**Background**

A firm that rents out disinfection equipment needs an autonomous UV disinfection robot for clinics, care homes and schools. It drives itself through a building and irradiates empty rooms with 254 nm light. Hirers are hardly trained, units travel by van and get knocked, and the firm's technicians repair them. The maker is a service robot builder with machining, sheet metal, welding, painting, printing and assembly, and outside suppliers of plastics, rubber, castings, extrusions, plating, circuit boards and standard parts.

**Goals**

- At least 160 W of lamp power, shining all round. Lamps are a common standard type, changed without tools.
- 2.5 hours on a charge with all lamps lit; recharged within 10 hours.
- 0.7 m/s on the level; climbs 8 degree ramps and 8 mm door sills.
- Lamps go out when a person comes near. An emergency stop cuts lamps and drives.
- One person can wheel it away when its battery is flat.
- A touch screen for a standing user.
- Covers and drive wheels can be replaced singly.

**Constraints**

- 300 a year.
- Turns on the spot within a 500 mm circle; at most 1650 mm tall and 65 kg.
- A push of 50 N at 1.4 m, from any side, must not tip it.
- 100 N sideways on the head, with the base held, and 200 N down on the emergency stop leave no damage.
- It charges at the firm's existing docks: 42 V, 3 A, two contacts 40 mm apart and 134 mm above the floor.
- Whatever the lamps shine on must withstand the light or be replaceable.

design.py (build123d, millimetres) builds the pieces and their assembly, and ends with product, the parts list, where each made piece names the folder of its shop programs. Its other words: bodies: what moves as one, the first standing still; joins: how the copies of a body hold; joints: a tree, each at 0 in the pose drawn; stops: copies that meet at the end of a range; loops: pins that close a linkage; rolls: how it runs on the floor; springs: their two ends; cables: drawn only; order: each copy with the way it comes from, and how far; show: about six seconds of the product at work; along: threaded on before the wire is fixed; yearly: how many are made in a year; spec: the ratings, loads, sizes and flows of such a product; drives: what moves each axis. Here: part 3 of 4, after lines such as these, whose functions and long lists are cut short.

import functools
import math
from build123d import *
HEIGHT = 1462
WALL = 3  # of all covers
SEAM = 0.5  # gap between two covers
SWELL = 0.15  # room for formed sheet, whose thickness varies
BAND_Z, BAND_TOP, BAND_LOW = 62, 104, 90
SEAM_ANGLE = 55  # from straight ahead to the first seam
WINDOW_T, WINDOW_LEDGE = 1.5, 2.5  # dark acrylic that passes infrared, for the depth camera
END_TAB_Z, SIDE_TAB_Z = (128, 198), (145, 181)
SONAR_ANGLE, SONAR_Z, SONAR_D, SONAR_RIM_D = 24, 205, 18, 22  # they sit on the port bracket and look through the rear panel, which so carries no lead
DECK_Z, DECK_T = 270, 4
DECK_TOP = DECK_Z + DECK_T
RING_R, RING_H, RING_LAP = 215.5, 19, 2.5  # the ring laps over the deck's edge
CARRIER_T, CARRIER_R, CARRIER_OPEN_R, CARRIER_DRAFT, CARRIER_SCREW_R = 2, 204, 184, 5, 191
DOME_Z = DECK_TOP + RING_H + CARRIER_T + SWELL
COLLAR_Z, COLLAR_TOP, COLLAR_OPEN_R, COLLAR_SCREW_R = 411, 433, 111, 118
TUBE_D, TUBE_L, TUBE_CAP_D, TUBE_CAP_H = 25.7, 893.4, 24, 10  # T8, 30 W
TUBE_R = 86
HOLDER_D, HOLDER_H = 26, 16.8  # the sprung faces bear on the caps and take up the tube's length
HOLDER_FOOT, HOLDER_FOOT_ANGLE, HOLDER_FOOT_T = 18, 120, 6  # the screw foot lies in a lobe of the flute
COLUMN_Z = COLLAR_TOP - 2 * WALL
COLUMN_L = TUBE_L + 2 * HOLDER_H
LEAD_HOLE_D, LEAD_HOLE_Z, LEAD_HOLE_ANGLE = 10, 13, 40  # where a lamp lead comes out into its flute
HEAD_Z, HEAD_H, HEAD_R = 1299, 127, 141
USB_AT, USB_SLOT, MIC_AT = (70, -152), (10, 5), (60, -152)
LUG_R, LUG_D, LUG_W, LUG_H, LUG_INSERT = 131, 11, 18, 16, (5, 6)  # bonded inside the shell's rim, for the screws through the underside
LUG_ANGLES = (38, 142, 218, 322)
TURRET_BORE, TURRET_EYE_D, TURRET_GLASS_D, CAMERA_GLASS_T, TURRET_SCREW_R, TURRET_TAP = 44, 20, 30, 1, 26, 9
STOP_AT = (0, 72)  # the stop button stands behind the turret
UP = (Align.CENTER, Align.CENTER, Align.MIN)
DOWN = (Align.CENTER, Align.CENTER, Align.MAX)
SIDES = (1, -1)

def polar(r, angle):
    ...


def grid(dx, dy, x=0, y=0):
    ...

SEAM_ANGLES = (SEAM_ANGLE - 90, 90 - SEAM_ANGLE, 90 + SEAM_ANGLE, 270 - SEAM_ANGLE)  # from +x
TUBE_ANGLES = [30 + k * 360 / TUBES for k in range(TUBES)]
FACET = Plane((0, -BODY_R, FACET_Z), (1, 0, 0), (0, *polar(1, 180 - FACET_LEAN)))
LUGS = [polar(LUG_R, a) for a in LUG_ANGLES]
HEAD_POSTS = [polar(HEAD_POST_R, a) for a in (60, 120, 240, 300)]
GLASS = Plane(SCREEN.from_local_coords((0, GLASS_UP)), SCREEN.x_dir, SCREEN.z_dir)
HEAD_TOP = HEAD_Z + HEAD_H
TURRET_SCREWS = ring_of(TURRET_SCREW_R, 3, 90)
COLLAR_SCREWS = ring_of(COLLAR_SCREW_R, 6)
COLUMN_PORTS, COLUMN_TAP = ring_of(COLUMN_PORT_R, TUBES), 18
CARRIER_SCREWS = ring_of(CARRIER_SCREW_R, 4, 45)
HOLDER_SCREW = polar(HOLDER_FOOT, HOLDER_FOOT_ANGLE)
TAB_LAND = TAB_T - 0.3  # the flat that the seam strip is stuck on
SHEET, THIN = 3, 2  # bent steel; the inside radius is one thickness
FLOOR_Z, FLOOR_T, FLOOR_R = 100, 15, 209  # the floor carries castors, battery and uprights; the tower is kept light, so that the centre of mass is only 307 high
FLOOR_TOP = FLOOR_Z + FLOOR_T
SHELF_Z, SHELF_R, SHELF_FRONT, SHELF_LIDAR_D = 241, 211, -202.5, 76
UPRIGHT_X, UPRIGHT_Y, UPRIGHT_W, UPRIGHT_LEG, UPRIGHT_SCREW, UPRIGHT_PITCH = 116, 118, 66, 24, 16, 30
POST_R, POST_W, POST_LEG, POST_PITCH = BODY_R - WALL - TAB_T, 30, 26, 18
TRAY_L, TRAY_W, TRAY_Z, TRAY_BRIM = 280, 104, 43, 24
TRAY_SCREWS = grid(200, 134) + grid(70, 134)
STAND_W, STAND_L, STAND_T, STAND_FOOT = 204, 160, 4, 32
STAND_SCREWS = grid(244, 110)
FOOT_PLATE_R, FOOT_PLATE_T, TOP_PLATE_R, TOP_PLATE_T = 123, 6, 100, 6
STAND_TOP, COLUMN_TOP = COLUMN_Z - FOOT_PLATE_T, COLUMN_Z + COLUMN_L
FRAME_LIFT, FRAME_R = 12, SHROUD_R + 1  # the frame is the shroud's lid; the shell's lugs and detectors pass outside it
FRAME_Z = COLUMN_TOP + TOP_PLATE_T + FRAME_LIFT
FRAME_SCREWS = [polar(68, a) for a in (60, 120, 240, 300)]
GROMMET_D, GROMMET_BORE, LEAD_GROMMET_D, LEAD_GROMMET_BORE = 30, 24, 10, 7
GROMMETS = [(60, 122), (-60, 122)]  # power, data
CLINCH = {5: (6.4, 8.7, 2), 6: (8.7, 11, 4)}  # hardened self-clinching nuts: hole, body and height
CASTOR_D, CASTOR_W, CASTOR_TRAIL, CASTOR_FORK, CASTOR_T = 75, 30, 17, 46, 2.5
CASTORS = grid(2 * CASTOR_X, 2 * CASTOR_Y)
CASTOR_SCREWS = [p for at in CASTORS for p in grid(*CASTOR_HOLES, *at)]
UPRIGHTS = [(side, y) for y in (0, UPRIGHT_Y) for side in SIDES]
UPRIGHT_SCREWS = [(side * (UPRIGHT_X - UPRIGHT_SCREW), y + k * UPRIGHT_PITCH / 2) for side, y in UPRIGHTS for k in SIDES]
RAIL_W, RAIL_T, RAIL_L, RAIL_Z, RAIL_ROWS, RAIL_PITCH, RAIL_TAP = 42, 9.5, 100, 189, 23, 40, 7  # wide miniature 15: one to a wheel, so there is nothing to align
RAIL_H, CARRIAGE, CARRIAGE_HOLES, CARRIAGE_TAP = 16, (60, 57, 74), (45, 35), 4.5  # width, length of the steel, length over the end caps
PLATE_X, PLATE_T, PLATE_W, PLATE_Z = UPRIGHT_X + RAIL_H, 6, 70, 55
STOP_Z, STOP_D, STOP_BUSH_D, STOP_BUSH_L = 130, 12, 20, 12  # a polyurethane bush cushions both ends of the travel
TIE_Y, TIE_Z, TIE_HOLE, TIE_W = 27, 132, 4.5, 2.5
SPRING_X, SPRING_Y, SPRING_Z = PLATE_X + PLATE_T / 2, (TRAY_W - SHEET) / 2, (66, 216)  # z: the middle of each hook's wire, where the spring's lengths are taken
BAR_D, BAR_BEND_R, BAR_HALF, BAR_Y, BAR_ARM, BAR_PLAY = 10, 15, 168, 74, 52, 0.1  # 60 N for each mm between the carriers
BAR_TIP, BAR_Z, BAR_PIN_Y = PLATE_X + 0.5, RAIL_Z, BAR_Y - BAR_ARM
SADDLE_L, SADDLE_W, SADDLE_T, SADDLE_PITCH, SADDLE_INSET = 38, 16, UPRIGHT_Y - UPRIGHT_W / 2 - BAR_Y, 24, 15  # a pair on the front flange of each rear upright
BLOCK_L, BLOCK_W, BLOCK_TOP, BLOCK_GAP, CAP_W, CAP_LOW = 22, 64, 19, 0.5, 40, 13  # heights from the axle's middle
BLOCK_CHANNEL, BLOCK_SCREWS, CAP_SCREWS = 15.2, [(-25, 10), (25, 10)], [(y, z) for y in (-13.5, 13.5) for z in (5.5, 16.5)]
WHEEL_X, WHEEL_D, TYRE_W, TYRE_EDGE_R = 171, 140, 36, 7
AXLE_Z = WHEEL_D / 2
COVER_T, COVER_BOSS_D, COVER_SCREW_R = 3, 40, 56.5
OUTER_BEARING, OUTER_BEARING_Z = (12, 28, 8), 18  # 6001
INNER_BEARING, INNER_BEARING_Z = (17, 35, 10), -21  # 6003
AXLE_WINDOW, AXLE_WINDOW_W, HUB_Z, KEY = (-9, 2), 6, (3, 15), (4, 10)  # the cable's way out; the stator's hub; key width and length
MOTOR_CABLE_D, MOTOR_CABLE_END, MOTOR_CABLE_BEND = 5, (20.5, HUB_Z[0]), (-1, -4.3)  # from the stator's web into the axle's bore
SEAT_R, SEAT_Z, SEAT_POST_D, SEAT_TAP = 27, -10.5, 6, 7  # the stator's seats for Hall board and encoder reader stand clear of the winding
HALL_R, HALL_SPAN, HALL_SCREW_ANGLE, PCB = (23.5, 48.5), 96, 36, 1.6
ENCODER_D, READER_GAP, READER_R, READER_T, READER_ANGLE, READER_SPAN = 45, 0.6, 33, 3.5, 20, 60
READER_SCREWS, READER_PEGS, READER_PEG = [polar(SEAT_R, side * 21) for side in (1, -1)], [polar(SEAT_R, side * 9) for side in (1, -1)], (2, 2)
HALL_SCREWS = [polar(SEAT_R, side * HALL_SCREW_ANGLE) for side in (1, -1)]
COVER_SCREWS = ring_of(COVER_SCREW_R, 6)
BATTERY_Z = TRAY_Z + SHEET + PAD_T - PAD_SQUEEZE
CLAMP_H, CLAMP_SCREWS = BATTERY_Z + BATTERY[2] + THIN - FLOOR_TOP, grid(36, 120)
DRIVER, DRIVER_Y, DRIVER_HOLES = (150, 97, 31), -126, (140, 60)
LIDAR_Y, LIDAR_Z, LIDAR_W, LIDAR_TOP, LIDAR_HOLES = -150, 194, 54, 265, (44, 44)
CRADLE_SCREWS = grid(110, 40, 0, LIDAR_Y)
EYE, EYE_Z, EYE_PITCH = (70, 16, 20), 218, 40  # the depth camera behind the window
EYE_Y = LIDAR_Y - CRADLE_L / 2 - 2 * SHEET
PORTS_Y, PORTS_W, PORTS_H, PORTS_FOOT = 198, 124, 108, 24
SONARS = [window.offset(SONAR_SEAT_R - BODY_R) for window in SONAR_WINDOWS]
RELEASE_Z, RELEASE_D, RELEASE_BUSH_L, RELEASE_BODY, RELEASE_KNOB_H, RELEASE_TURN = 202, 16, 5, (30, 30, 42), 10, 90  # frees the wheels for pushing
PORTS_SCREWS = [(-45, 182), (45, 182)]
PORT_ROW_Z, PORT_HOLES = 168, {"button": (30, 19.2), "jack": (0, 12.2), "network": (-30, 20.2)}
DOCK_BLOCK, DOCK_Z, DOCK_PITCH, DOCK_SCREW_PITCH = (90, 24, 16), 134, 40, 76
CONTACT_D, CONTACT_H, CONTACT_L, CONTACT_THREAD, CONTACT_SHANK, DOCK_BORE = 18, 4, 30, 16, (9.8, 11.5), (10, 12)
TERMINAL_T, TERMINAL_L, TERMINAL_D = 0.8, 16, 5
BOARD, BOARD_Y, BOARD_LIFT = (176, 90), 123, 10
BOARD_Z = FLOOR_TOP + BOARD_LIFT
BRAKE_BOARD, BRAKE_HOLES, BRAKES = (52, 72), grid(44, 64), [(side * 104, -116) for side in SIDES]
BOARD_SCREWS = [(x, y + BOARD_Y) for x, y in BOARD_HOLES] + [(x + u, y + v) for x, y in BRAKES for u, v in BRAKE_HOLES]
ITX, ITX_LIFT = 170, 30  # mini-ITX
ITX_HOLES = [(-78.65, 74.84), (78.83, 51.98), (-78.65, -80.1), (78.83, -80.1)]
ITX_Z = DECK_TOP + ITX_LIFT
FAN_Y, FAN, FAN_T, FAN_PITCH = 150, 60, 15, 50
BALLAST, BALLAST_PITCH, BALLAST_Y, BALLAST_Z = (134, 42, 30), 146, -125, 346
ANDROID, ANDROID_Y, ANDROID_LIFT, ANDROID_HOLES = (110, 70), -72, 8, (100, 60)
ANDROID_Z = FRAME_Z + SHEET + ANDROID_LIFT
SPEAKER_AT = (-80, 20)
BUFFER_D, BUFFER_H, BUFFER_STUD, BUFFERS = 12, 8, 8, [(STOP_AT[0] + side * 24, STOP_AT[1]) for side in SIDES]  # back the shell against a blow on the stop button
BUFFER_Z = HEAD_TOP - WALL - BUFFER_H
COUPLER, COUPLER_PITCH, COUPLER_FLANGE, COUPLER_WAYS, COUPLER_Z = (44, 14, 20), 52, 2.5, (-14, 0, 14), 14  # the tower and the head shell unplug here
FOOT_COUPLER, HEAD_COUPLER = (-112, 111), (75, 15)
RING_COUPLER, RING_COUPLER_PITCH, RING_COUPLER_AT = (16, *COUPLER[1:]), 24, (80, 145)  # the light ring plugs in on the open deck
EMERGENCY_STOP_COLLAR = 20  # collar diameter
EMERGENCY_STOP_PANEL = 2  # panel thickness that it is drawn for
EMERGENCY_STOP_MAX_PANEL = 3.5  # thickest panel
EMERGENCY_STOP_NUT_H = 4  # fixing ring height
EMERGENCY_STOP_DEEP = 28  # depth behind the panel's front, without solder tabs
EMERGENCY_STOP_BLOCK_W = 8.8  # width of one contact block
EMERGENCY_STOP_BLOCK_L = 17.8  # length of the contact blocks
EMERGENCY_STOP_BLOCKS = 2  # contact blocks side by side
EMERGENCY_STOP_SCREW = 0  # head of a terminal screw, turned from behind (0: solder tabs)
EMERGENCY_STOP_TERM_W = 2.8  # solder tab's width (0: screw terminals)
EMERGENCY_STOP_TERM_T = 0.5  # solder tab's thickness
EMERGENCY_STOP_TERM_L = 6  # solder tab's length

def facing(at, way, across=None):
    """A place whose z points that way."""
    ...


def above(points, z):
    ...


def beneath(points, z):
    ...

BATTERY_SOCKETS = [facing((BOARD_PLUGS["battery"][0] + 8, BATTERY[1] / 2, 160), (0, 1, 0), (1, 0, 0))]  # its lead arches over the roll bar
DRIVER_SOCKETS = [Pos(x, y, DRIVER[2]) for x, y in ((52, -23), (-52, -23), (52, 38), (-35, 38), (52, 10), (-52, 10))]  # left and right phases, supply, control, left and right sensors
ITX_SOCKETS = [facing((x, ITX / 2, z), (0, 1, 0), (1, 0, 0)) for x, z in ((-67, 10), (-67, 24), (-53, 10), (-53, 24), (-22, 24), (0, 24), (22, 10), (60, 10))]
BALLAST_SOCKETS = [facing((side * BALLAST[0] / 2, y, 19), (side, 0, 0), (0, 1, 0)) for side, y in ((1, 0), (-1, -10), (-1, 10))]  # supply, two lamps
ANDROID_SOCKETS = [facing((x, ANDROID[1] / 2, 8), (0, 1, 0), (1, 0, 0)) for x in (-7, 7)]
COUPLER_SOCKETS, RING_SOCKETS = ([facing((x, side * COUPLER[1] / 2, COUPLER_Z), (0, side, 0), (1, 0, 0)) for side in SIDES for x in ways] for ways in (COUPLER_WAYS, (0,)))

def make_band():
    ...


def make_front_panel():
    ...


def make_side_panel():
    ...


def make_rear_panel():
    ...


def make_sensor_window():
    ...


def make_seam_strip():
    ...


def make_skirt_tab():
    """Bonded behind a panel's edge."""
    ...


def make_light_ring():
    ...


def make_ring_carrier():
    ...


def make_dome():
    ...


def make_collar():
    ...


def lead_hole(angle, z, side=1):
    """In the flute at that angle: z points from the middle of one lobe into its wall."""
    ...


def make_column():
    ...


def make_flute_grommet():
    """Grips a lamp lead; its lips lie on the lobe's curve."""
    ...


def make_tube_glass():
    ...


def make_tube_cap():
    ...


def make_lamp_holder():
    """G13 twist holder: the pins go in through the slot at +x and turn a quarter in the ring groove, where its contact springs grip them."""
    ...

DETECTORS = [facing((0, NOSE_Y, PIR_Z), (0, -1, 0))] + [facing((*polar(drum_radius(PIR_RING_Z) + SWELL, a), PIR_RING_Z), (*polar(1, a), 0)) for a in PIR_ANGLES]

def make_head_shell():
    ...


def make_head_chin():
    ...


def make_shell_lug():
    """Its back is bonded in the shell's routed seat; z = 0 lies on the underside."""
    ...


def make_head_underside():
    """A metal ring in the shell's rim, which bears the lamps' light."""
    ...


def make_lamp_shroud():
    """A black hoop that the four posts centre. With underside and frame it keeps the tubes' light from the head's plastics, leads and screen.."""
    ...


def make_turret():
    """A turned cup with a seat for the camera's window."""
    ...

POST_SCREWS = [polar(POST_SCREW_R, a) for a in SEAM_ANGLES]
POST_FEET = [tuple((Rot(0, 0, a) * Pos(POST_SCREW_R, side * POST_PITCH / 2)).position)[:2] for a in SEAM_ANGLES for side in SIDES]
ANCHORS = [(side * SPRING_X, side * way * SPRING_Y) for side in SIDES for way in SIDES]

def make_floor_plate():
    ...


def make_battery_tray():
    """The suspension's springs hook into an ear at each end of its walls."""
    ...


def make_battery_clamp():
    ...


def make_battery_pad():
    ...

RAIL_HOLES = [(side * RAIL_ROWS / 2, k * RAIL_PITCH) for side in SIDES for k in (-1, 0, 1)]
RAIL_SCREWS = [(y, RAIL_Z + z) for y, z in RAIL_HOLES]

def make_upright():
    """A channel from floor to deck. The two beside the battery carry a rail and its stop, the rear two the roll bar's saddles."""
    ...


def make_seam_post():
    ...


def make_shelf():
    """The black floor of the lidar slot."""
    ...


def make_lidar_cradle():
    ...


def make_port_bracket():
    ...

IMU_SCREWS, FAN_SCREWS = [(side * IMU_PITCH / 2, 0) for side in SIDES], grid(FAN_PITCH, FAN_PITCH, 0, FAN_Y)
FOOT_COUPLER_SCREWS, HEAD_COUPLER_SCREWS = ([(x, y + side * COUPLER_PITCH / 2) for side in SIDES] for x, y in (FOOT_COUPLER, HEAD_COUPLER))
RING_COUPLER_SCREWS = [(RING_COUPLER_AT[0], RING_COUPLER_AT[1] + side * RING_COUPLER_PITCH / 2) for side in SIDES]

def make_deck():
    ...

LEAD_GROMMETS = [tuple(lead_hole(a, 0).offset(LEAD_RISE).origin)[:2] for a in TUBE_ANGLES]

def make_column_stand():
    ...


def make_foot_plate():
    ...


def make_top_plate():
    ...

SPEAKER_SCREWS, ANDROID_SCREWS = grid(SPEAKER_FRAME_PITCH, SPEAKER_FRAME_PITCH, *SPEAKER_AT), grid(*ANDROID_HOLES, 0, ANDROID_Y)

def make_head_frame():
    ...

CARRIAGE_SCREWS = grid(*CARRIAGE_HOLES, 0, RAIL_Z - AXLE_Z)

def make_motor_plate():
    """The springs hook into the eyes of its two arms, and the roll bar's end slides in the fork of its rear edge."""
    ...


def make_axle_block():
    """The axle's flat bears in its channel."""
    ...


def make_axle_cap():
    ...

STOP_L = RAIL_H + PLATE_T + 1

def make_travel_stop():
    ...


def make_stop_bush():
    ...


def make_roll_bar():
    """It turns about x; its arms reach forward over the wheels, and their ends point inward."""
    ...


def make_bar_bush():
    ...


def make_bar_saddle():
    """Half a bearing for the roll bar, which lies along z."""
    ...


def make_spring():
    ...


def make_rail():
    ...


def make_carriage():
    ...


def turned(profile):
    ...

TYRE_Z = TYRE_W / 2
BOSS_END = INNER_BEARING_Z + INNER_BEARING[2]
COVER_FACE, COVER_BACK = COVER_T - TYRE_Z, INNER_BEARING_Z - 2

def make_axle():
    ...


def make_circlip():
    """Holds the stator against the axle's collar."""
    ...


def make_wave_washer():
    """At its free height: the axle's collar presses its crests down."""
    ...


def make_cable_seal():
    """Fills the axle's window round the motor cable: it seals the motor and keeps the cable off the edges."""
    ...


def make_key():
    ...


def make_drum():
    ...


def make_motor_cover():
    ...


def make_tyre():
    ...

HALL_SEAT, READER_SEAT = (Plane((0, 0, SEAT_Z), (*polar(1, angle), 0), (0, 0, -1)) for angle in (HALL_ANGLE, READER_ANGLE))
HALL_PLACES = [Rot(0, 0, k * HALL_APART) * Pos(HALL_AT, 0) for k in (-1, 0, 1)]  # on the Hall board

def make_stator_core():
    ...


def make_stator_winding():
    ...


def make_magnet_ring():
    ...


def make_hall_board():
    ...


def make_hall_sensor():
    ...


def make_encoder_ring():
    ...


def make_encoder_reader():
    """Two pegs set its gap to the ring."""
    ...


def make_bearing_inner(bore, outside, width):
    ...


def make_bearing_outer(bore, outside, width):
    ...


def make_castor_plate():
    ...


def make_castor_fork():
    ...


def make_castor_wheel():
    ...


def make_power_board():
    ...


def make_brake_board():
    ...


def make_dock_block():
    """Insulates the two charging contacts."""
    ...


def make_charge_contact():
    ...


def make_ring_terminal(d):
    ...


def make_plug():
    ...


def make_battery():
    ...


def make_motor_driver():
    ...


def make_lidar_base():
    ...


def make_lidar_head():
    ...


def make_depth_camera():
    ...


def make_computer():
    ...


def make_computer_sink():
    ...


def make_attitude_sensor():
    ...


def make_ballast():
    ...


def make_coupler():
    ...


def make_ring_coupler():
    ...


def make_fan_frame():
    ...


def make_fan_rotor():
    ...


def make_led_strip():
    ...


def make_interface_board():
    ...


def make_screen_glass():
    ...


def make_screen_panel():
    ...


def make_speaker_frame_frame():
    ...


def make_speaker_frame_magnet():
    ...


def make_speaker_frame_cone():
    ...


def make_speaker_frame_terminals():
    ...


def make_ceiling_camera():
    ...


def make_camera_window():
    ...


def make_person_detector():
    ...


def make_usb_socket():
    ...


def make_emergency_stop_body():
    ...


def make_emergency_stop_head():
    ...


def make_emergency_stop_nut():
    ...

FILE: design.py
def make_emergency_stop_contacts():
    top = -EMERGENCY_STOP_MAX_PANEL - EMERGENCY_STOP_NUT_H - 2
    with BuildPart() as contacts:
        with Locations((0, 0, top - 3)):
            Box(EMERGENCY_STOP_COLLAR, EMERGENCY_STOP_COLLAR, 6)  # coupling on the body's end
        fillet(contacts.edges().filter_by(Axis.Z), 2)
        with Locations((0, 0, (top - 6 - EMERGENCY_STOP_DEEP) / 2)):
            with GridLocations(EMERGENCY_STOP_BLOCK_W, 0, EMERGENCY_STOP_BLOCKS, 1):
                Box(EMERGENCY_STOP_BLOCK_W - 0.3, EMERGENCY_STOP_BLOCK_L, EMERGENCY_STOP_DEEP + top - 6)
        if EMERGENCY_STOP_SCREW:
            with GridLocations(EMERGENCY_STOP_BLOCK_W, EMERGENCY_STOP_BLOCK_L, EMERGENCY_STOP_BLOCKS, 2):
                with Locations((0, 0, 8 - EMERGENCY_STOP_DEEP)):
                    Box(4.5, 12, 4.5, mode=Mode.SUBTRACT)  # the wire goes in at the block's end
            with GridLocations(EMERGENCY_STOP_BLOCK_W, EMERGENCY_STOP_BLOCK_L - 10, EMERGENCY_STOP_BLOCKS, 2):
                with Locations((0, 0, -EMERGENCY_STOP_DEEP)):
                    Cylinder(EMERGENCY_STOP_SCREW / 2 + 0.5, 6, mode=Mode.SUBTRACT)
                with Locations((0, 0, 2.2 - EMERGENCY_STOP_DEEP)):
                    Cylinder(EMERGENCY_STOP_SCREW / 2, 2.4)  # terminal screw, sunk
                with Locations((0, 0, 1 - EMERGENCY_STOP_DEEP)):
                    Box(EMERGENCY_STOP_SCREW, 1, 1.6, mode=Mode.SUBTRACT)
        else:
            with Locations((0, 0, -EMERGENCY_STOP_DEEP - EMERGENCY_STOP_TERM_L / 2)):
                with GridLocations(EMERGENCY_STOP_BLOCK_W, EMERGENCY_STOP_BLOCK_L - 1.6 * EMERGENCY_STOP_TERM_W, EMERGENCY_STOP_BLOCKS, 2):
                    Box(EMERGENCY_STOP_TERM_W, EMERGENCY_STOP_TERM_T, EMERGENCY_STOP_TERM_L)
    return contacts.part


def panel_part(d, depth, rim_d, rim_h, mouth_d, mouth_depth):
    """A round part with a threaded barrel, held in a panel by its nut."""
    return turned([(0, -depth), (d / 2, -depth), (d / 2, 0), (rim_d / 2, 0), (rim_d / 2, rim_h - 0.5), (rim_d / 2 - 0.5, rim_h), (mouth_d / 2, rim_h), (mouth_d / 2, rim_h - mouth_depth), (0, rim_h - mouth_depth)])


def make_power_button():
    return panel_part(19, 30, 22, 2, 15, 0.4)


def make_charge_socket():
    return panel_part(12, 18, 14.5, 2.5, 5.7, 10)


def make_network_socket():
    with BuildPart() as socket:
        add(panel_part(20, 28, 24, 3, 2, 1))
        Box(11.8, 8.4, 24, mode=Mode.SUBTRACT)  # RJ45
    return socket.part


def make_release_switch():
    """Its body lies behind the panel, whose face is at z = 0."""
    with BuildPart() as switch:
        with Locations((0, 0, -THIN)):
            Box(*RELEASE_BODY, align=DOWN)
            fillet(switch.edges().filter_by(Axis.Z), 4)
            Cylinder(RELEASE_D / 2, THIN + RELEASE_BUSH_L, align=UP)
        Cylinder(3.05, 2 * RELEASE_BUSH_L, mode=Mode.SUBTRACT)
    return switch.part


def make_release_knob():
    with BuildPart() as knob:
        Cylinder(3, 2 * RELEASE_BUSH_L)
        with Locations((0, 0, RELEASE_BUSH_L + 0.2)):
            Cylinder(RELEASE_D / 2 - 0.5, 2, align=UP)
            Box(4, RELEASE_D - 2, RELEASE_KNOB_H, align=UP)
        Cylinder(3, RELEASE_BUSH_L + 1, align=UP)
        fillet(knob.edges().group_by(Axis.Z)[-1], 1.5)
    return knob.part


def make_sonar():
    return panel_part(SONAR_D, 20, SONAR_RIM_D, 2.5, 14, 0.4)


# ---------------------------------------------------------------- Standard parts

HEADS = {"ISO4762": {3: (5.5, 3, 2.5), 4: (7, 4, 3), 5: (8.5, 5, 4), 6: (10, 6, 5)}, "ISO7380": {3: (5.7, 1.65, 2), 4: (7.6, 2.2, 2.5), 5: (9.5, 2.75, 3), 6: (10.5, 3.3, 4)},
         "ISO10642": {3: (6.72, 1.86, 2), 5: (11.2, 3.1, 3)}}  # across, high, socket


@functools.cache
def make_screw(standard, d, length):
    across, high, socket = HEADS[standard][d]
    head = {"ISO4762": [(across / 2, 0), (across / 2, 0.9 * high), (across / 2 - 0.1 * high, high)], "ISO10642": [(across / 2, 0)]}.get(standard, [(across / 2, 0), (across / 2, 0.3 * high), (0.42 * across, 0.7 * high), (0.27 * across, high)])
    with BuildPart() as screw:
        add(turned([(0, -length), (d / 2, -length), (d / 2, -high if standard == "ISO10642" else 0), *head, (0, head[-1][1])]))
        with BuildSketch(Plane.XY.offset(head[-1][1])):
            RegularPolygon(socket / 2, 6, major_radius=False)
        extrude(amount=-0.55 * high, mode=Mode.SUBTRACT)
    return screw.part


def make_nut(d, flats, high):
    with BuildPart() as nut:
        with BuildSketch():
            RegularPolygon(flats / 2, 6, major_radius=False)
            Circle(d / 2, mode=Mode.SUBTRACT)
        extrude(amount=high)
    return nut.part


def make_clinch_nut(d):
    hole, body, high = CLINCH[d]
    return turned([(d / 2, -0.9), (hole / 2, -0.9), (hole / 2, 0), (body / 2, 0), (body / 2, high), (d / 2, high)])


def make_insert():
    return turned([(2, 0), (LUG_INSERT[0] / 2, 0), (LUG_INSERT[0] / 2, -LUG_INSERT[1]), (2, -LUG_INSERT[1])])


def make_buffer():
    return turned([(0, -BUFFER_STUD), (2, -BUFFER_STUD), (2, 0), (BUFFER_D / 2, 0), (BUFFER_D / 2, BUFFER_H), (0, BUFFER_H)])


def make_cable_tie():
    """Through a hole of the motor plate, round its edge and the motor cable."""
    near, far = -math.sqrt((TIE_HOLE / 2) ** 2 - (TIE_W / 2) ** 2), TIE_Y - PLATE_W / 2 - MOTOR_CABLE_D - 0.2
    with BuildPart() as tie:
        with BuildSketch() as loop:
            with Locations((0, (near + far) / 2)):
                Rectangle(PLATE_T + 2, near - far + 2)
                Rectangle(PLATE_T, near - far, mode=Mode.SUBTRACT)
            fillet(loop.vertices().filter_by(lambda v: v.Y < far + 0.1), 2.5)
        extrude(amount=TIE_W / 2, both=True)
        with Locations((PLATE_T / 2, near - 3, 0)):
            Box(4, 4, 4.5, align=(Align.MIN, Align.CENTER, Align.CENTER))
    return tie.part


def make_standoff(d, length, stud):
    """Without a stud, both ends are tapped."""
    with BuildPart() as standoff:
        with BuildSketch():
            RegularPolygon({3: 5.5, 4: 7}[d] / 2, 6, major_radius=False)
        extrude(amount=length)
        with Locations((0, 0, length)):
            Cylinder(d / 2, min(2.5 * d, length - 2), align=DOWN, mode=Mode.SUBTRACT)
        if stud:
            Cylinder(d / 2, stud, align=DOWN)
        else:
            Cylinder(d / 2, 2.5 * d, align=UP, mode=Mode.SUBTRACT)
    return standoff.part


def make_grommet(t, hole=GROMMET_D, way=GROMMET_BORE):
    bore, neck, lip = way / 2, hole / 2, hole / 2 + 2
    return turned([(bore, -2), (lip - 1.5, -2), (lip, 0), (neck, 0), (neck, t), (lip, t), (lip - 1.5, t + 2), (bore, t + 2)])


# ---------------------------------------------------------------- Places

MODULES = (Rot(0, 0, 0), Rot(0, 0, 180))  # left, right
FLIP = Rot(180, 0, 0)


def outward(x, y=0, z=AXLE_Z):
    return facing((x, y, z), (1, 0, 0), (0, 1, 0))


def both(*places):
    return [module * place for module in MODULES for place in places]


def in_hub(*places):
    return both(*[outward(WHEEL_X) * place for place in places])


def radial(r, angle, z):
    return facing((*polar(r, angle), z), (*polar(1, angle), 0), (*polar(1, angle + 90), 0))


def rearward(x, y, z):
    return facing((x, y, z), (0, 1, 0), (1, 0, 0))


def forward(x, y, z):
    return facing((x, y, z), (0, -1, 0), (1, 0, 0))


STOP_NUT = facing((UPRIGHT_X - SHEET, 0, STOP_Z), (-1, 0, 0))
PANELS = ((-90, SEAM_ANGLE, END_TAB_Z), (90, SEAM_ANGLE, END_TAB_Z), (0, 90 - SEAM_ANGLE, SIDE_TAB_Z), (180, 90 - SEAM_ANGLE, SIDE_TAB_Z))  # front, rear, left, right
TABS = [radial(POST_R, middle + side * half, z) * Rot(0, 0, 90 - 90 * side) for middle, half, heights in PANELS for side in SIDES for z in heights]
TUBE_FEET = [Pos(*polar(TUBE_R, a), COLUMN_Z + HOLDER_H) * Rot(0, 0, a) for a in TUBE_ANGLES]
HOLDERS = [foot * Pos(0, 0, -HOLDER_H) for foot in TUBE_FEET] + [foot * Pos(0, 0, COLUMN_L - HOLDER_H) * FLIP for foot in TUBE_FEET]
BALLASTS = [facing((STAND_W / 2, 0, BALLAST_Z), (1, 0, 0), (0, 1, 0)), facing((-STAND_W / 2, 0, BALLAST_Z), (-1, 0, 0), (0, 1, 0)), Pos(0, BALLAST_Y, DECK_TOP)]
DOCK_STUDS = [rearward(side * DOCK_PITCH / 2, PORTS_Y, DOCK_Z) * Rot(0, 0, -90) for side in SIDES]  # x points up, away from the block's screws
LEAD_HOLES = [lead_hole(a, z) for z in (COLUMN_Z + LEAD_HOLE_Z, COLUMN_TOP - LEAD_HOLE_Z) for a in TUBE_ANGLES]
COLUMN_SCREWS, BONDED = beneath(COLUMN_PORTS, STAND_TOP - STAND_T), 2  # one holds the column's bonding lead
BOND = COLUMN_SCREWS[BONDED] * Rot(0, 0, -90)
COUPLERS = [Pos(*FOOT_COUPLER, DECK_TOP) * Rot(0, 0, 90), Pos(*HEAD_COUPLER, FRAME_Z + SHEET) * Rot(0, 0, 90)]
RING_COUPLING, RELEASE = Pos(*RING_COUPLER_AT, DECK_TOP) * Rot(0, 0, 90), rearward(0, PORTS_Y, RELEASE_Z)

SADDLES = [Pos(side * (UPRIGHT_X - SADDLE_INSET), BAR_Y, BAR_Z) * Rot(0, 90, 0) * Rot(0, 0, turn) * Pos(0, 0, -SADDLE_W / 2) for turn in (0, 180) for side in SIDES]  # front halves, rear halves
SADDLE_SCREWS = [forward(side * (UPRIGHT_X - SADDLE_INSET), BAR_Y - SADDLE_T, BAR_Z + k * SADDLE_PITCH / 2) for side in SIDES for k in SIDES]
NUT_H, USB_Z = 4.7, HEAD_Z + 19.5
PLUGS = {"battery": [Pos(0, 0, BATTERY_Z) * s for s in BATTERY_SOCKETS], "driver": [Pos(0, DRIVER_Y, FLOOR_TOP) * s for s in DRIVER_SOCKETS], "computer": [Pos(0, 0, ITX_Z) * s for s in ITX_SOCKETS],
         "ballasts": [ballast * s for ballast in BALLASTS for s in BALLAST_SOCKETS], "interface": [Pos(0, ANDROID_Y, ANDROID_Z) * s for s in ANDROID_SOCKETS],
         "foot": [COUPLERS[0] * s for s in COUPLER_SOCKETS], "head": [COUPLERS[1] * s for s in COUPLER_SOCKETS], "ring": [RING_COUPLING * s for s in RING_SOCKETS]}
SPEAKER = Pos(*SPEAKER_AT, FRAME_Z) * Rot(0, 180, 0)

if __name__ == "__main__":
    upright, seam_post, skirt_tab, seam_strip, side_panel = make_upright(), make_seam_post(), make_skirt_tab(), make_seam_strip(), make_side_panel()
    rail, carriage, motor_plate, axle_block, axle_cap = make_rail(), make_carriage(), make_motor_plate(), make_axle_block(), make_axle_cap()
    spring, travel_stop, stop_bush, bar_bush, bar_saddle = make_spring(), make_travel_stop(), make_stop_bush(), make_bar_bush(), make_bar_saddle()
    axle, key, drum, motor_cover, tyre = make_axle(), make_key(), make_drum(), make_motor_cover(), make_tyre()
    stator_core, stator_winding, magnet_ring, hall_board = make_stator_core(), make_stator_winding(), make_magnet_ring(), make_hall_board()
    encoder_ring, encoder_reader, hall_sensor, wave_washer = make_encoder_ring(), make_encoder_reader(), make_hall_sensor(), make_wave_washer()
    drum_race, drum_ring, cover_race, cover_ring = make_bearing_inner(*OUTER_BEARING), make_bearing_outer(*OUTER_BEARING), make_bearing_inner(*INNER_BEARING), make_bearing_outer(*INNER_BEARING)
    castor_plate, castor_fork, castor_wheel = make_castor_plate(), make_castor_fork(), make_castor_wheel()
    lead_grommet, flute_grommet, deck_grommet = make_grommet(FOOT_PLATE_T, LEAD_GROMMET_D, LEAD_GROMMET_BORE), make_flute_grommet(), make_grommet(DECK_T)
    tube_glass, tube_cap, lamp_holder, ballast, plug = make_tube_glass(), make_tube_cap(), make_lamp_holder(), make_ballast(), make_plug()
    battery_clamp, charge_contact, ring_terminal, sonar = make_battery_clamp(), make_charge_contact(), make_ring_terminal(5), make_sonar()
    clinch_nut, contact_nut, thin_grommet, thick_grommet = make_clinch_nut(5), make_nut(5, 8, NUT_H), make_grommet(SHEET), make_grommet(FOOT_PLATE_T)
    band_standoff, board_standoff, computer_standoff = make_standoff(4, FLOOR_Z - BAND_Z - WALL, 8), make_standoff(3, BOARD_LIFT, 6), make_standoff(3, ITX_LIFT, 6)
    frame_standoff, head_standoff, interface_standoff = make_standoff(4, FRAME_LIFT, 6), make_standoff(4, FRAME_Z - HEAD_Z - WALL, 0), make_standoff(3, ANDROID_LIFT, 6)
    shell_lug, insert, stand_nut, buffer, buffer_standoff = make_shell_lug(), make_insert(), make_clinch_nut(6), make_buffer(), make_standoff(4, BUFFER_Z - FRAME_Z - SHEET, 0)
    circlip, cable_seal, cable_tie = make_circlip(), make_cable_seal(), make_cable_tie()
    brake_board, coupler, person_detector = make_brake_board(), make_coupler(), make_person_detector()
    assembly = Compound(children=[
        Pos(0, 0, FLOOR_Z) * make_floor_plate(),  # Floor plate-1
        *[Pos(0, y, FLOOR_TOP) * MODULES[side < 0] * Pos(UPRIGHT_X, 0) * upright for side, y in UPRIGHTS],  # Upright
        *[p * clinch_nut for p in above(UPRIGHT_SCREWS, FLOOR_TOP + SHEET) + beneath(UPRIGHT_SCREWS, DECK_Z - SHEET) + both(STOP_NUT)],  # Clinch nut
        *[p * make_screw("ISO10642", 5, 25) for p in beneath(UPRIGHT_SCREWS, FLOOR_Z)],  # Upright screw
        *[Rot(0, 0, a) * Pos(POST_R, 0, FLOOR_TOP) * seam_post for a in SEAM_ANGLES],  # Seam post
        *[p * make_screw("ISO7380", 3, 20) for p in beneath(POST_FEET, FLOOR_Z)],  # Seam post screw
        *[p * band_standoff for p in beneath(POST_SCREWS, FLOOR_Z)],  # Band standoff
        Pos(0, 0, TRAY_Z) * make_battery_tray(),  # Battery tray-1
        *[p * make_screw("ISO4762", 5, 12) for p in beneath(TRAY_SCREWS, FLOOR_Z - SHEET) + above(CLAMP_SCREWS, FLOOR_TOP + THIN)],  # Tray screw
        Pos(0, 0, TRAY_Z + SHEET) * make_battery_pad(),  # Battery pad-1
        Pos(0, 0, BATTERY_Z) * make_battery(),  # Battery-1
        *[p * battery_clamp for p in both(Pos(0, 0, FLOOR_TOP))],  # Battery clamp
        *[p * castor_plate for p in above(CASTORS, FLOOR_Z)],  # Castor plate
        *[p * castor_fork for p in above(CASTORS, FLOOR_Z)],  # Castor fork
        *[outward(x, y - CASTOR_TRAIL, CASTOR_D / 2) * castor_wheel for x, y in CASTORS],  # Castor wheel
        *[p * make_screw("ISO7380", 6, 12) for p in beneath(CASTOR_SCREWS, FLOOR_Z - CASTOR_T)],  # Castor screw
        *[p * rail for p in both(outward(UPRIGHT_X, 0, RAIL_Z))],  # Rail
        *[p * carriage for p in both(outward(UPRIGHT_X, 0, RAIL_Z))],  # Carriage
        *[p * make_screw("ISO4762", 4, 8) for p in both(*[outward(UPRIGHT_X - SHEET, y, z) * FLIP for y, z in RAIL_SCREWS])],  # Rail screw
        *[p * motor_plate for p in both(outward(PLATE_X))],  # Motor plate
        *[p * make_screw("ISO4762", 4, 10) for p in both(*[outward(PLATE_X + PLATE_T, y, AXLE_Z + z) for y, z in CARRIAGE_SCREWS])],  # Carriage screw
        *[p * travel_stop for p in both(outward(UPRIGHT_X, 0, STOP_Z))],  # Travel stop
        *[p * make_screw("ISO4762", 5, 30) for p in both(outward(UPRIGHT_X + STOP_L, 0, STOP_Z))],  # Stop screw
        *[p * stop_bush for p in both(outward(UPRIGHT_X + STOP_L - STOP_BUSH_L, 0, STOP_Z))],  # Stop bush
        Pos(0, BAR_Y, BAR_Z) * make_roll_bar(),  # Roll bar-1
        *[facing((side * BAR_TIP, BAR_PIN_Y, BAR_Z), (side, 0, 0)) * bar_bush for side in SIDES],  # Bar bush
        *[p * bar_saddle for p in SADDLES],  # Bar saddle
        *[p * make_screw("ISO4762", 4, 25) for p in SADDLE_SCREWS],  # Saddle screw
        *[p * Rot(0, 0, 90) * spring for p in above(ANCHORS, SPRING_Z[0])],  # Spring
        *[p * axle_block for p in both(outward(PLATE_X - BLOCK_L))],  # Axle block
        *[p * make_screw("ISO4762", 6, 20) for p in both(*[outward(PLATE_X + PLATE_T, y, AXLE_Z + z) for y, z in BLOCK_SCREWS])],  # Block screw
        *[p * axle_cap for p in both(outward(PLATE_X - BLOCK_L))],  # Axle cap
        *[p * make_screw("ISO4762", 5, 25) for p in both(*beneath([(PLATE_X - BLOCK_L + z, y) for y, z in CAP_SCREWS], AXLE_Z - CAP_LOW))],  # Cap screw
        *[p * axle for p in in_hub(Pos())],  # Axle
        *[p * key for p in in_hub(Pos())],  # Key
        *[p * stator_core for p in in_hub(Pos())],  # Stator core
        *[p * circlip for p in in_hub(Pos(0, 0, HUB_Z[1]))],  # Circlip
        *[p * cable_seal for p in in_hub(Pos())],  # Cable seal
        *[Pos(side * (PLATE_X + PLATE_T / 2), -TIE_Y, TIE_Z) * Rot(0, 90 - 90 * side, 0) * cable_tie for side in SIDES],  # Cable tie
        *[p * stator_winding for p in in_hub(Pos())],  # Stator winding
        *[p * hall_board for p in in_hub(HALL_SEAT.location)],  # Hall board
        *[p * hall_sensor for p in in_hub(*[HALL_SEAT.location * place for place in HALL_PLACES])],  # Hall sensor
        *[p * encoder_reader for p in in_hub(READER_SEAT.location)],  # Encoder reader
        *[p * make_screw("ISO7380", 3, 6) for p in in_hub(*[HALL_SEAT.location * q for q in above(HALL_SCREWS, PCB)], *[READER_SEAT.location * q for q in above(READER_SCREWS, READER_T / 2)])],  # Stator screw
        *[p * wave_washer for p in in_hub(Pos(0, 0, BOSS_END))],  # Wave washer
        *[p * drum for p in in_hub(Pos())],  # Drum
        *[p * magnet_ring for p in in_hub(Pos())],  # Magnet ring
        *[p * tyre for p in in_hub(Pos())],  # Tyre
        *[p * drum_race for p in in_hub(Pos(0, 0, OUTER_BEARING_Z))],  # Drum bearing inner
        *[p * drum_ring for p in in_hub(Pos(0, 0, OUTER_BEARING_Z))],  # Drum bearing outer
        *[p * motor_cover for p in in_hub(Pos())],  # Motor cover
        *[p * cover_race for p in in_hub(Pos(0, 0, INNER_BEARING_Z))],  # Cover bearing inner
        *[p * cover_ring for p in in_hub(Pos(0, 0, INNER_BEARING_Z))],  # Cover bearing outer
        *[p * encoder_ring for p in in_hub(Pos(0, 0, COVER_FACE))],  # Encoder ring
        *[p * make_screw("ISO7380", 3, 10) for p in in_hub(*beneath(COVER_SCREWS, -TYRE_Z - COVER_T))],  # Cover screw
        Pos(0, DRIVER_Y, FLOOR_TOP) * make_motor_driver(),  # Motor driver-1
        *[p * make_screw("ISO7380", 4, 10) for p in above(grid(*DRIVER_HOLES, 0, DRIVER_Y), FLOOR_TOP + 3) + above(PORTS_SCREWS, FLOOR_TOP + THIN)],  # Floor screw
        *[p * board_standoff for p in above(BOARD_SCREWS, FLOOR_TOP)],  # Board standoff
        Pos(0, BOARD_Y, BOARD_Z) * make_power_board(),  # Power board-1
        *[p * brake_board for p in above(BRAKES, BOARD_Z)],  # Brake board
        *[p * make_screw("ISO7380", 3, 6) for p in above(BOARD_SCREWS, BOARD_Z + PCB) + above(ITX_HOLES, ITX_Z + PCB) + above(ANDROID_SCREWS, ANDROID_Z + PCB)],  # Board screw
        Pos(0, PORTS_Y, FLOOR_TOP) * make_port_bracket(),  # Port bracket-1
        rearward(0, PORTS_Y, DOCK_Z) * make_dock_block(),  # Dock block-1
        *[forward(side * DOCK_SCREW_PITCH / 2, PORTS_Y - THIN, DOCK_Z) * make_screw("ISO7380", 4, 12) for side in SIDES],  # Dock screw
        *[p * Pos(0, 0, DOCK_BLOCK[2]) * charge_contact for p in DOCK_STUDS],  # Charge contact
        *[p * FLIP * Pos(0, 0, z) * contact_nut for z in (0, NUT_H + TERMINAL_T) for p in DOCK_STUDS],  # Contact nut
        *[p * FLIP * Pos(0, 0, NUT_H) * ring_terminal for p in DOCK_STUDS],  # Ring terminal
        rearward(PORT_HOLES["button"][0], PORTS_Y, PORT_ROW_Z) * make_power_button(),  # Power button-1
        forward(PORT_HOLES["button"][0], PORTS_Y - THIN, PORT_ROW_Z) * make_nut(19, 22, 3),  # Button nut-1
        rearward(PORT_HOLES["jack"][0], PORTS_Y, PORT_ROW_Z) * make_charge_socket(),  # Charge socket-1
        forward(PORT_HOLES["jack"][0], PORTS_Y - THIN, PORT_ROW_Z) * make_nut(12, 14, 2.5),  # Socket nut-1
        rearward(PORT_HOLES["network"][0], PORTS_Y, PORT_ROW_Z) * make_network_socket(),  # Network socket-1
        forward(PORT_HOLES["network"][0], PORTS_Y - THIN, PORT_ROW_Z) * make_nut(20, 24, 3),  # Network nut-1
        RELEASE * make_release_switch(),  # Release switch-1
        RELEASE * make_release_knob(),  # Release knob-1
        RELEASE * make_nut(RELEASE_D, 19, 3),  # Release nut-1
        *[p.location * sonar for p in SONARS],  # Sonar
        Pos(0, 0, SHELF_Z) * make_shelf(),  # Shelf-1
        *[p * make_screw("ISO10642", 3, 6) for p in above(POST_SCREWS + CRADLE_SCREWS, SHELF_Z + SHEET)],  # Shelf screw
        Pos(0, LIDAR_Y, LIDAR_Z - SHEET) * make_lidar_cradle(),  # Lidar cradle-1
        Pos(0, LIDAR_Y, LIDAR_Z) * make_lidar_base(),  # Lidar-1
        Pos(0, LIDAR_Y, LIDAR_Z) * make_lidar_head(),  # Lidar window-1
        forward(0, EYE_Y, EYE_Z) * make_depth_camera(),  # Depth camera-1
        *[p * make_screw("ISO7380", 3, 8) for p in beneath(grid(*LIDAR_HOLES, 0, LIDAR_Y), LIDAR_Z - SHEET) + [rearward(side * EYE_PITCH / 2, EYE_Y + SHEET, EYE_Z) for side in SIDES]],  # Cradle screw
        *[p * make_screw("ISO7380", 3, 6) for p in above(IMU_SCREWS, DECK_TOP + 2) + beneath(SPEAKER_SCREWS, FRAME_Z - 0.8) + above(FOOT_COUPLER_SCREWS, DECK_TOP + COUPLER_FLANGE) + above(HEAD_COUPLER_SCREWS, FRAME_Z + SHEET + COUPLER_FLANGE) + above(RING_COUPLER_SCREWS, DECK_TOP + COUPLER_FLANGE)],  # Sensor screw
        *[p * thin_grommet for p in above(GROMMETS, SHELF_Z) + [Pos(0, 0, FRAME_Z)]],  # Thin grommet
        Pos(0, 0, DECK_Z) * make_deck(),  # Deck-1
        *[p * stand_nut for p in beneath(STAND_SCREWS, DECK_Z)],  # Stand nut
        *[p * deck_grommet for p in above(GROMMETS, DECK_Z)],  # Deck grommet
        *[Pos(0, 0, z) * thick_grommet for z in (STAND_TOP, COLUMN_TOP)],  # Thick grommet
        *[p * make_screw("ISO4762", 5, 12) for p in above(UPRIGHT_SCREWS, DECK_TOP)],  # Deck screw
        Pos(0, 0, DECK_TOP) * make_attitude_sensor(),  # Attitude sensor-1
        *[p * computer_standoff for p in above(ITX_HOLES, DECK_TOP)],  # Computer standoff
        Pos(0, 0, ITX_Z) * make_computer(),  # Computer-1
        Pos(0, 0, ITX_Z) * make_computer_sink(),  # Computer heat sink-1
        Pos(0, FAN_Y, DECK_TOP) * make_fan_frame(),  # Fan frame-1
        Pos(0, FAN_Y, DECK_TOP) * make_fan_rotor(),  # Fan rotor-1
        *[p * make_screw("ISO7380", 4, 20) for p in above(FAN_SCREWS, DECK_TOP + FAN_T)],  # Fan screw
        *[p * ballast for p in BALLASTS],  # Ballast
        *[p * Pos(side * BALLAST_PITCH / 2, 0, 2) * make_screw("ISO7380", 4, 6) for p in BALLASTS for side in SIDES],  # Ballast screw
        *[p * coupler for p in COUPLERS],  # Coupler
        RING_COUPLING * make_ring_coupler(),  # Ring coupler-1
        *[p * plug for places in PLUGS.values() for p in places],  # Plug
        Pos(0, 0, DECK_TOP) * make_column_stand(),  # Column stand-1
        *[p * make_screw("ISO4762", 6, 12) for p in above(STAND_SCREWS, DECK_TOP + STAND_T)],  # Stand screw
        Pos(0, 0, STAND_TOP) * make_foot_plate(),  # Foot plate-1
        *[p * lead_grommet for p in above(LEAD_GROMMETS, STAND_TOP)],  # Lead grommet
        Pos(0, 0, COLUMN_Z) * make_column(),  # Column-1
        *[p.location * flute_grommet for p in LEAD_HOLES],  # Flute grommet
        BOND * make_ring_terminal(6),  # Bonding terminal-1
        *[p * Pos(0, 0, TERMINAL_T * (k == BONDED)) * make_screw("ISO4762", 6, 25) for k, p in enumerate(COLUMN_SCREWS)],  # Column screw
        Pos(0, 0, COLUMN_TOP) * make_top_plate(),  # Top plate-1
        *[p * make_screw("ISO7380", 6, 16) for p in above(COLUMN_PORTS, COLUMN_TOP + TOP_PLATE_T)],  # Top screw
        *[p * lamp_holder for p in HOLDERS],  # Lamp holder
        *[p * Pos(*HOLDER_SCREW, HOLDER_FOOT_T) * make_screw("ISO7380", 3, 10) for p in HOLDERS],  # Holder screw
        *[p * tube_glass for p in TUBE_FEET],  # UV lamp
        *[p * end * tube_cap for p in TUBE_FEET for end in (Pos(), Pos(0, 0, TUBE_L) * FLIP)],  # Tube cap
        Pos(0, 0, BAND_Z) * make_band(),  # Band-1
        *[p * make_screw("ISO7380", 4, 10) for p in beneath(POST_SCREWS, BAND_Z - SWELL)],  # Band screw
        Pos() * make_front_panel(),  # Front panel-1
        Pos() * make_rear_panel(),  # Rear panel-1
        *[p * side_panel for p in MODULES],  # Side panel
        FACET.offset(-WINDOW_T).location * make_sensor_window(),  # Sensor window-1
        *[p * skirt_tab for p in TABS],  # Skirt tab
        *[p * Pos(0, 0, TAB_LAND) * make_screw("ISO10642", 3, 8) for p in TABS],  # Tab screw
        *[radial(POST_R + TAB_LAND, a, BAND_TOP + SEAM) * seam_strip for a in SEAM_ANGLES],  # Seam strip
        Pos(0, 0, DECK_TOP) * make_ring_carrier(),  # Ring carrier-1
        Pos(0, 0, DECK_TOP) * make_led_strip(),  # LED strip-1
        Pos(0, 0, DECK_TOP - RING_LAP) * Rot(0, 0, 90) * make_light_ring(),  # Light ring-1
        *[p * make_screw("ISO7380", 4, 6) for p in above(CARRIER_SCREWS, DECK_TOP + CARRIER_T)],  # Carrier screw
        Pos(0, 0, DOME_Z) * make_dome(),  # Dome-1
        Pos(0, 0, COLLAR_Z) * make_collar(),  # Collar-1
        *[p * make_screw("ISO10642", 3, 10) for p in above(COLLAR_SCREWS, COLLAR_TOP)],  # Collar screw
        *[p * frame_standoff for p in above(FRAME_SCREWS, COLUMN_TOP + TOP_PLATE_T)],  # Frame standoff
        Pos(0, 0, FRAME_Z) * make_head_frame(),  # Head frame-1
        *[p * head_standoff for p in above(HEAD_POSTS, HEAD_Z + WALL)],  # Head standoff
        *[p * make_screw("ISO7380", 4, 10) for p in above(HEAD_POSTS, FRAME_Z + SHEET) + beneath(HEAD_POSTS, HEAD_Z) + above(FRAME_SCREWS, FRAME_Z + SHEET) + beneath(BUFFERS, FRAME_Z)],  # Frame screw
        *[p * buffer_standoff for p in above(BUFFERS, FRAME_Z + SHEET)],  # Buffer standoff
        *[p * buffer for p in above(BUFFERS, BUFFER_Z)],  # Buffer
        Pos(0, 0, HEAD_Z) * make_head_underside(),  # Head underside-1
        Pos(0, 0, HEAD_Z + WALL) * make_lamp_shroud(),  # Lamp shroud-1
        *[Pos(0, 0, HEAD_Z) * p * person_detector for p in DETECTORS],  # Person detector
        Pos(*USB_AT, USB_Z) * make_usb_socket(),  # USB socket-1
        SPEAKER * make_speaker_frame_frame(),  # Speaker frame-1
        SPEAKER * make_speaker_frame_magnet(),  # Speaker magnet-1
        SPEAKER * make_speaker_frame_cone(),  # Speaker cone-1
        SPEAKER * make_speaker_frame_terminals(),  # Speaker terminals-1
        *[p * interface_standoff for p in above(ANDROID_SCREWS, FRAME_Z + SHEET)],  # Interface standoff
        Pos(0, ANDROID_Y, ANDROID_Z) * make_interface_board(),  # Interface board-1
        Pos(0, 0, HEAD_Z) * make_head_shell(),  # Head shell-1
        Pos(0, 0, HEAD_Z) * make_head_chin(),  # Head chin-1
        *[Rot(0, 0, a) * Pos(LUG_R, 0, HEAD_Z + WALL) * shell_lug for a in LUG_ANGLES],  # Shell lug
        Pos(0, 0, HEAD_Z) * GLASS.location * make_screen_glass(),  # Screen glass-1
        Pos(0, 0, HEAD_Z) * GLASS.location * make_screen_panel(),  # Screen panel-1
        Pos(0, 0, HEAD_TOP) * make_turret(),  # Turret-1
        Pos(0, 0, HEIGHT - WALL) * make_ceiling_camera(),  # Ceiling camera-1
        Pos(0, 0, HEIGHT - CAMERA_GLASS_T) * make_camera_window(),  # Camera window-1
        *[p * make_screw("ISO7380", 3, 10) for p in beneath(TURRET_SCREWS, HEAD_TOP - WALL)],  # Turret screw
        Pos(*STOP_AT, HEAD_TOP) * make_emergency_stop_body(),  # Emergency stop body-1
        Pos(*STOP_AT, HEAD_TOP) * make_emergency_stop_head(),  # Emergency stop head-1
        Pos(*STOP_AT, HEAD_TOP - WALL + EMERGENCY_STOP_PANEL) * make_emergency_stop_nut(),  # Emergency stop nut-1
        Pos(*STOP_AT, HEAD_TOP) * make_emergency_stop_contacts(),  # Emergency stop contacts-1
        *[p * insert for p in beneath(LUGS, HEAD_Z + WALL)],  # Head insert
        *[p * make_screw("ISO7380", 4, 8) for p in beneath(LUGS, HEAD_Z)],  # Head screw
    ])


# ---------------------------------------------------------------- Pieces, joins and order

def copies(name, first, last=None):
    return [f"{name}-{n}" for n in range(first, (last or first) + 1)]


def share(name, k, count=1):
    """The k-th set of count copies."""
    return copies(name, k * count + 1, (k + 1) * count)


def made(folder, material, finish, **more):
    return {"folder": folder, "material": material, "finish": finish, **more}


def bought(name, material, finish, grams, **more):
    return {"bought": name, "material": material, "finish": finish, "grams": grams, **more}


def thread(d, start, end, male=False, pitch=None):
    return {"male": male, "d": d, "pitch": pitch or {3: 0.5, 4: 0.7, 5: 0.8}.get(d, 1), "from": list(start), "to": list(end)}


def standoff(d, length, stud):
    ends = [thread(d, (0, 0, length), (0, 0, length - min(2.5 * d, length - 2))), thread(d, (0, 0, 0), (0, 0, -stud if stud else 2.5 * d), bool(stud))]
    return bought(f"hexagon standoff M{d} x {length}, {'male' if stud else 'female'}-female, brass", "brass", "brass", round(0.02 * d * d * (length + stud / 3), 1), threads=ends)


def panel_unit(name, material, finish, grams, d, depth):
    return bought(name, material, finish, grams, threads=[thread(d, (0, 0, -0.5), (0, 0, -depth), True)])


def panel_nut(name, d, high):
    return bought(name, "brass", "nickel", round(0.04 * d * high, 1), threads=[thread(d, (0, 0, 0), (0, 0, high))])


STEEL, LIGHT_SHEET, BLACK, WHITE = "mild steel S235", "aluminium 5052-H32", "black paint", "#f4f4f6 plastic"
MOTOR = "frameless outrunner motor for a 5.5 inch hub wheel, 94 x 18, 27 slots, 30 poles, 36 V, 4 N m rated, 10 N m peak, 1 N m/A, 2 ohm"
CASTOR = "swivel castor, top plate 84 x 62, 75 x 30 rubber, 60 kg"
RAIL = "wide miniature profile rail 42 x 9.5 with long sealed carriage, tapped from below, 100 long, 8.9 kN"
TUBE = "UV-C germicidal lamp T8 30 W, 254 nm, G13"
LIDAR = "single-line lidar 905 nm, 270 degrees, 20 m, USB 5 V 2 W"
COMPUTER = "mini-ITX x86 navigation computer with 32 GB drive, Wi-Fi and heat sink, 12 V 20 W"
SCREEN_UNIT = "7 inch IPS touch screen 1024 x 600 with cover glass, 2 W"
STOP_UNIT = "emergency stop button 16 mm, 30 mm head, twist release, 2 NC"
SPEAKER_UNIT = "full-range loudspeaker 40 x 40 x 18, 4 ohm, 3 W"
FAN_UNIT = "axial fan 60 x 60 x 15, 12 V 1.5 W, 28 m3/h"
ENCODER = "magnetic encoder ring and reader 45, bore 40, 4096 steps"
RELEASE_UNIT = "rotary cam switch 16 mm, 6 poles, on-off with detents, 48 V 10 A"
BUTTON, JACK, NETWORK = "panel push button 19 mm, latching, flush, 48 V 5 A", "DC barrel socket, panel 5.5 x 2.5, M12, 48 V 5 A", "RJ45 panel socket, M20"

PIECES = {
    "Floor plate": made("floor_plate", STEEL, BLACK), "Upright": made("upright", STEEL, BLACK), "Seam post": made("seam_post", STEEL, BLACK),
    "Battery tray": made("battery_tray", STEEL, BLACK), "Battery clamp": made("battery_clamp", STEEL, BLACK), "Battery pad": made("battery_pad", "foam", "black rubber"),
    "Shelf": made("shelf", STEEL, BLACK), "Lidar cradle": made("lidar_cradle", STEEL, BLACK), "Port bracket": made("port_bracket", STEEL, BLACK), "Deck": made("deck", STEEL, BLACK),
    "Column stand": made("column_stand", STEEL, BLACK), "Foot plate": made("foot_plate", STEEL, "white paint"), "Top plate": made("top_plate", LIGHT_SHEET, "aluminium"),
    "Head frame": made("head_frame", LIGHT_SHEET, "aluminium"), "Column": made("column", "aluminium 6063-T6", "#dcdde0 anodised aluminium"),

    "Motor plate": made("motor_plate", STEEL, "zinc steel"), "Axle block": made("axle_block", "aluminium 6061-T6", "aluminium"), "Axle cap": made("axle_cap", "aluminium 6061-T6", "aluminium"),
    "Travel stop": made("travel_stop", "free-cutting steel 11SMnPb30", "zinc steel"), "Spring": made("spring", "spring steel", "blackened steel"),
    "Roll bar": made("roll_bar", STEEL, "zinc steel"), "Bar saddle": made("bar_saddle", "acetal (POM)", "black plastic"), "Lamp shroud": made("lamp_shroud", LIGHT_SHEET, "black anodised aluminium"),
    "Axle": made("axle", "steel C45", "blackened steel"), "Drum": made("drum", "aluminium 6061-T6", "#3a3a3c anodised aluminium"), "Motor cover": made("motor_cover", "aluminium 6061-T6", "#3a3a3c anodised aluminium"),
    "Tyre": made("tyre", "rubber NR", "#333335 rubber"), "Hall board": made("hall_board", "FR4", "green"), "Power board": made("power_board", "FR4", "green"), "Brake board": made("brake_board", "FR4", "green"),
    "Dock block": made("dock_block", "acetal (POM)", "black plastic"), "Charge contact": made("charge_contact", "brass C360", "nickel", threads=[thread(5, (0, 0, -CONTACT_L), (0, 0, CONTACT_THREAD - CONTACT_L), True)]),
    "Band": made("band", "ASA", "#565d62 plastic"), "Front panel": made("front_panel", "ASA", WHITE), "Rear panel": made("rear_panel", "ASA", WHITE), "Side panel": made("side_panel", "ASA", WHITE),
    "Skirt tab": made("skirt_tab", "ASA", WHITE), "Seam strip": made("seam_strip", "ASA", WHITE), "Sensor window": made("sensor_window", "acrylic", "#55565a plastic"),
    "Ring carrier": made("ring_carrier", "ABS", "black plastic"), "Light ring": made("light_ring", "acrylic", "#9cecff plastic"), "Dome": made("dome", "ASA", WHITE), "Collar": made("collar", "ASA", "#2e3560 plastic"),
    "Head shell": made("head_shell", "ASA", WHITE), "Head chin": made("head_chin", "PA12", "#f4f4f6 paint"), "Shell lug": made("shell_lug", "ASA", WHITE),
    "Head underside": made("head_underside", LIGHT_SHEET, "#f4f4f6 paint"), "Turret": made("turret", "ASA", WHITE), "Camera window": made("camera_window", "acrylic", "clear"),
    "Stator core": bought(MOTOR, "electrical steel", "steel", 480, threads=[thread(3, seat.from_local_coords(p), seat.from_local_coords((*p, -SEAT_TAP))) for seat, points in ((HALL_SEAT, HALL_SCREWS), (READER_SEAT, READER_SCREWS)) for p in points]),
    "Hall sensor": bought("Hall latch, flat TO-92, 5 V, open collector", "epoxy", "black plastic", 0.1), "Wave washer": bought("wave washer 17 x 24 x 0.25, free height 1.2, for a bearing's inner ring", "spring steel", "steel", 0.4, flexible=True),
    "Stator winding": bought(MOTOR, "copper", "copper", 250), "Magnet ring": bought(MOTOR, "steel and NdFeB", "nickel", 280),
    "Encoder ring": bought(ENCODER, "bonded ferrite", "black plastic", 6), "Encoder reader": bought(ENCODER, "epoxy", "blue plastic", 2),
    "Drum bearing inner": {"bought": "BEARING 6001"}, "Drum bearing outer": {"bought": "BEARING 6001"}, "Cover bearing inner": {"bought": "BEARING 6003"}, "Cover bearing outer": {"bought": "BEARING 6003"},
    "Key": bought("parallel key DIN 6885 A 4 x 4 x 10", "steel", "steel", 1.1),
    "Rail": bought(RAIL, "bearing steel", "ground steel", 290, threads=[thread(4, (*p, 0), (*p, RAIL_TAP)) for p in RAIL_HOLES]),
    "Carriage": bought(RAIL, "bearing steel", "ground steel", 215, threads=[thread(4, (*p, RAIL_H), (*p, RAIL_H - CARRIAGE_TAP)) for p in grid(*CARRIAGE_HOLES)]),
    "Stop bush": bought("polyurethane rubber bush 20 x 12 x 12, 90 Shore A", "polyurethane rubber", "#d8a020 rubber", 3), "Bar bush": bought("plain nylon bush 10 x 12 x 20", "pa66", "#e8e4d8 plastic", 0.8),
    "Castor plate": bought(CASTOR, "steel", BLACK, 150), "Castor fork": bought(CASTOR, "steel", BLACK, 210), "Castor wheel": bought(CASTOR, "rubber", "#333335 rubber", 125),
    "Battery": bought("lithium-ion battery pack 10S8P 37 V 20.8 Ah with protection board and thermistor", "cells in a plastic case", "#27508f plastic", 4600),
    "Motor driver": bought("two-channel hub motor servo driver 24 to 48 V, 15 A rated and 30 A peak a channel, CAN", "aluminium", "black anodised aluminium", 450),
    "Lidar": bought(LIDAR, "aluminium", "black plastic", 150, threads=[thread(3, (*p, 0), (*p, 6)) for p in grid(*LIDAR_HOLES)]), "Lidar window": bought(LIDAR, "polycarbonate", "#101012 plastic", 40),
    "Depth camera": bought("infrared depth camera, USB 5 V 2 W", "aluminium", "black plastic", 45, threads=[thread(3, (side * EYE_PITCH / 2, 0, 0), (side * EYE_PITCH / 2, 0, 6)) for side in SIDES]),
    "Ceiling camera": bought("wide-angle camera module, USB 5 V 1 W", "plastic", "black plastic", 20), "Attitude sensor": bought("nine-axis attitude sensor, USB 5 V", "aluminium", "black anodised aluminium", 30),
    "Sonar": bought("ultrasonic sensor 18 mm in a rubber bush, 5 V", "rubber", "dark grey plastic", 12), "Person detector": bought("passive infrared person detector, 110 degrees, 5 V, solid-state contact that opens on alarm, PTFE lead", "polyethylene", WHITE, 3),
    "Computer": bought(COMPUTER, "FR4", "#1d5c3a plastic", 380), "Computer heat sink": bought(COMPUTER, "aluminium", "black anodised aluminium", 180),
    "Interface board": bought("Android interface board, 1 GB RAM, 8 GB flash, Wi-Fi, 12 V 6 W", "FR4", "#1d3f7a plastic", 70),
    "Screen glass": bought(SCREEN_UNIT, "glass", "#16263c glass", 52), "Screen panel": bought(SCREEN_UNIT, "glass and steel", "steel", 110),
    "Speaker frame": bought(SPEAKER_UNIT, "zinc steel", "zinc steel", 27), "Speaker magnet": bought(SPEAKER_UNIT, "hard ferrite", "black ferrite", 16),
    "Speaker cone": bought(SPEAKER_UNIT, "paper", "black paper", 0.8, flexible=True), "Speaker terminals": bought(SPEAKER_UNIT, "tinned brass on fibre board", "tin", 0.38),
    "USB socket": bought("micro USB panel socket with lead", "plastic", "black plastic", 2),
    "Fan frame": bought(FAN_UNIT, "pbt, glass-filled", "black plastic", 25), "Fan rotor": bought(FAN_UNIT, "pbt, glass-filled", "dark grey plastic", 17),
    "Ballast": bought("electronic ballast for two T8 30 W tubes, 30 to 42 V DC input, isolated output that shuts down on a fault", "aluminium", "aluminium", 300),
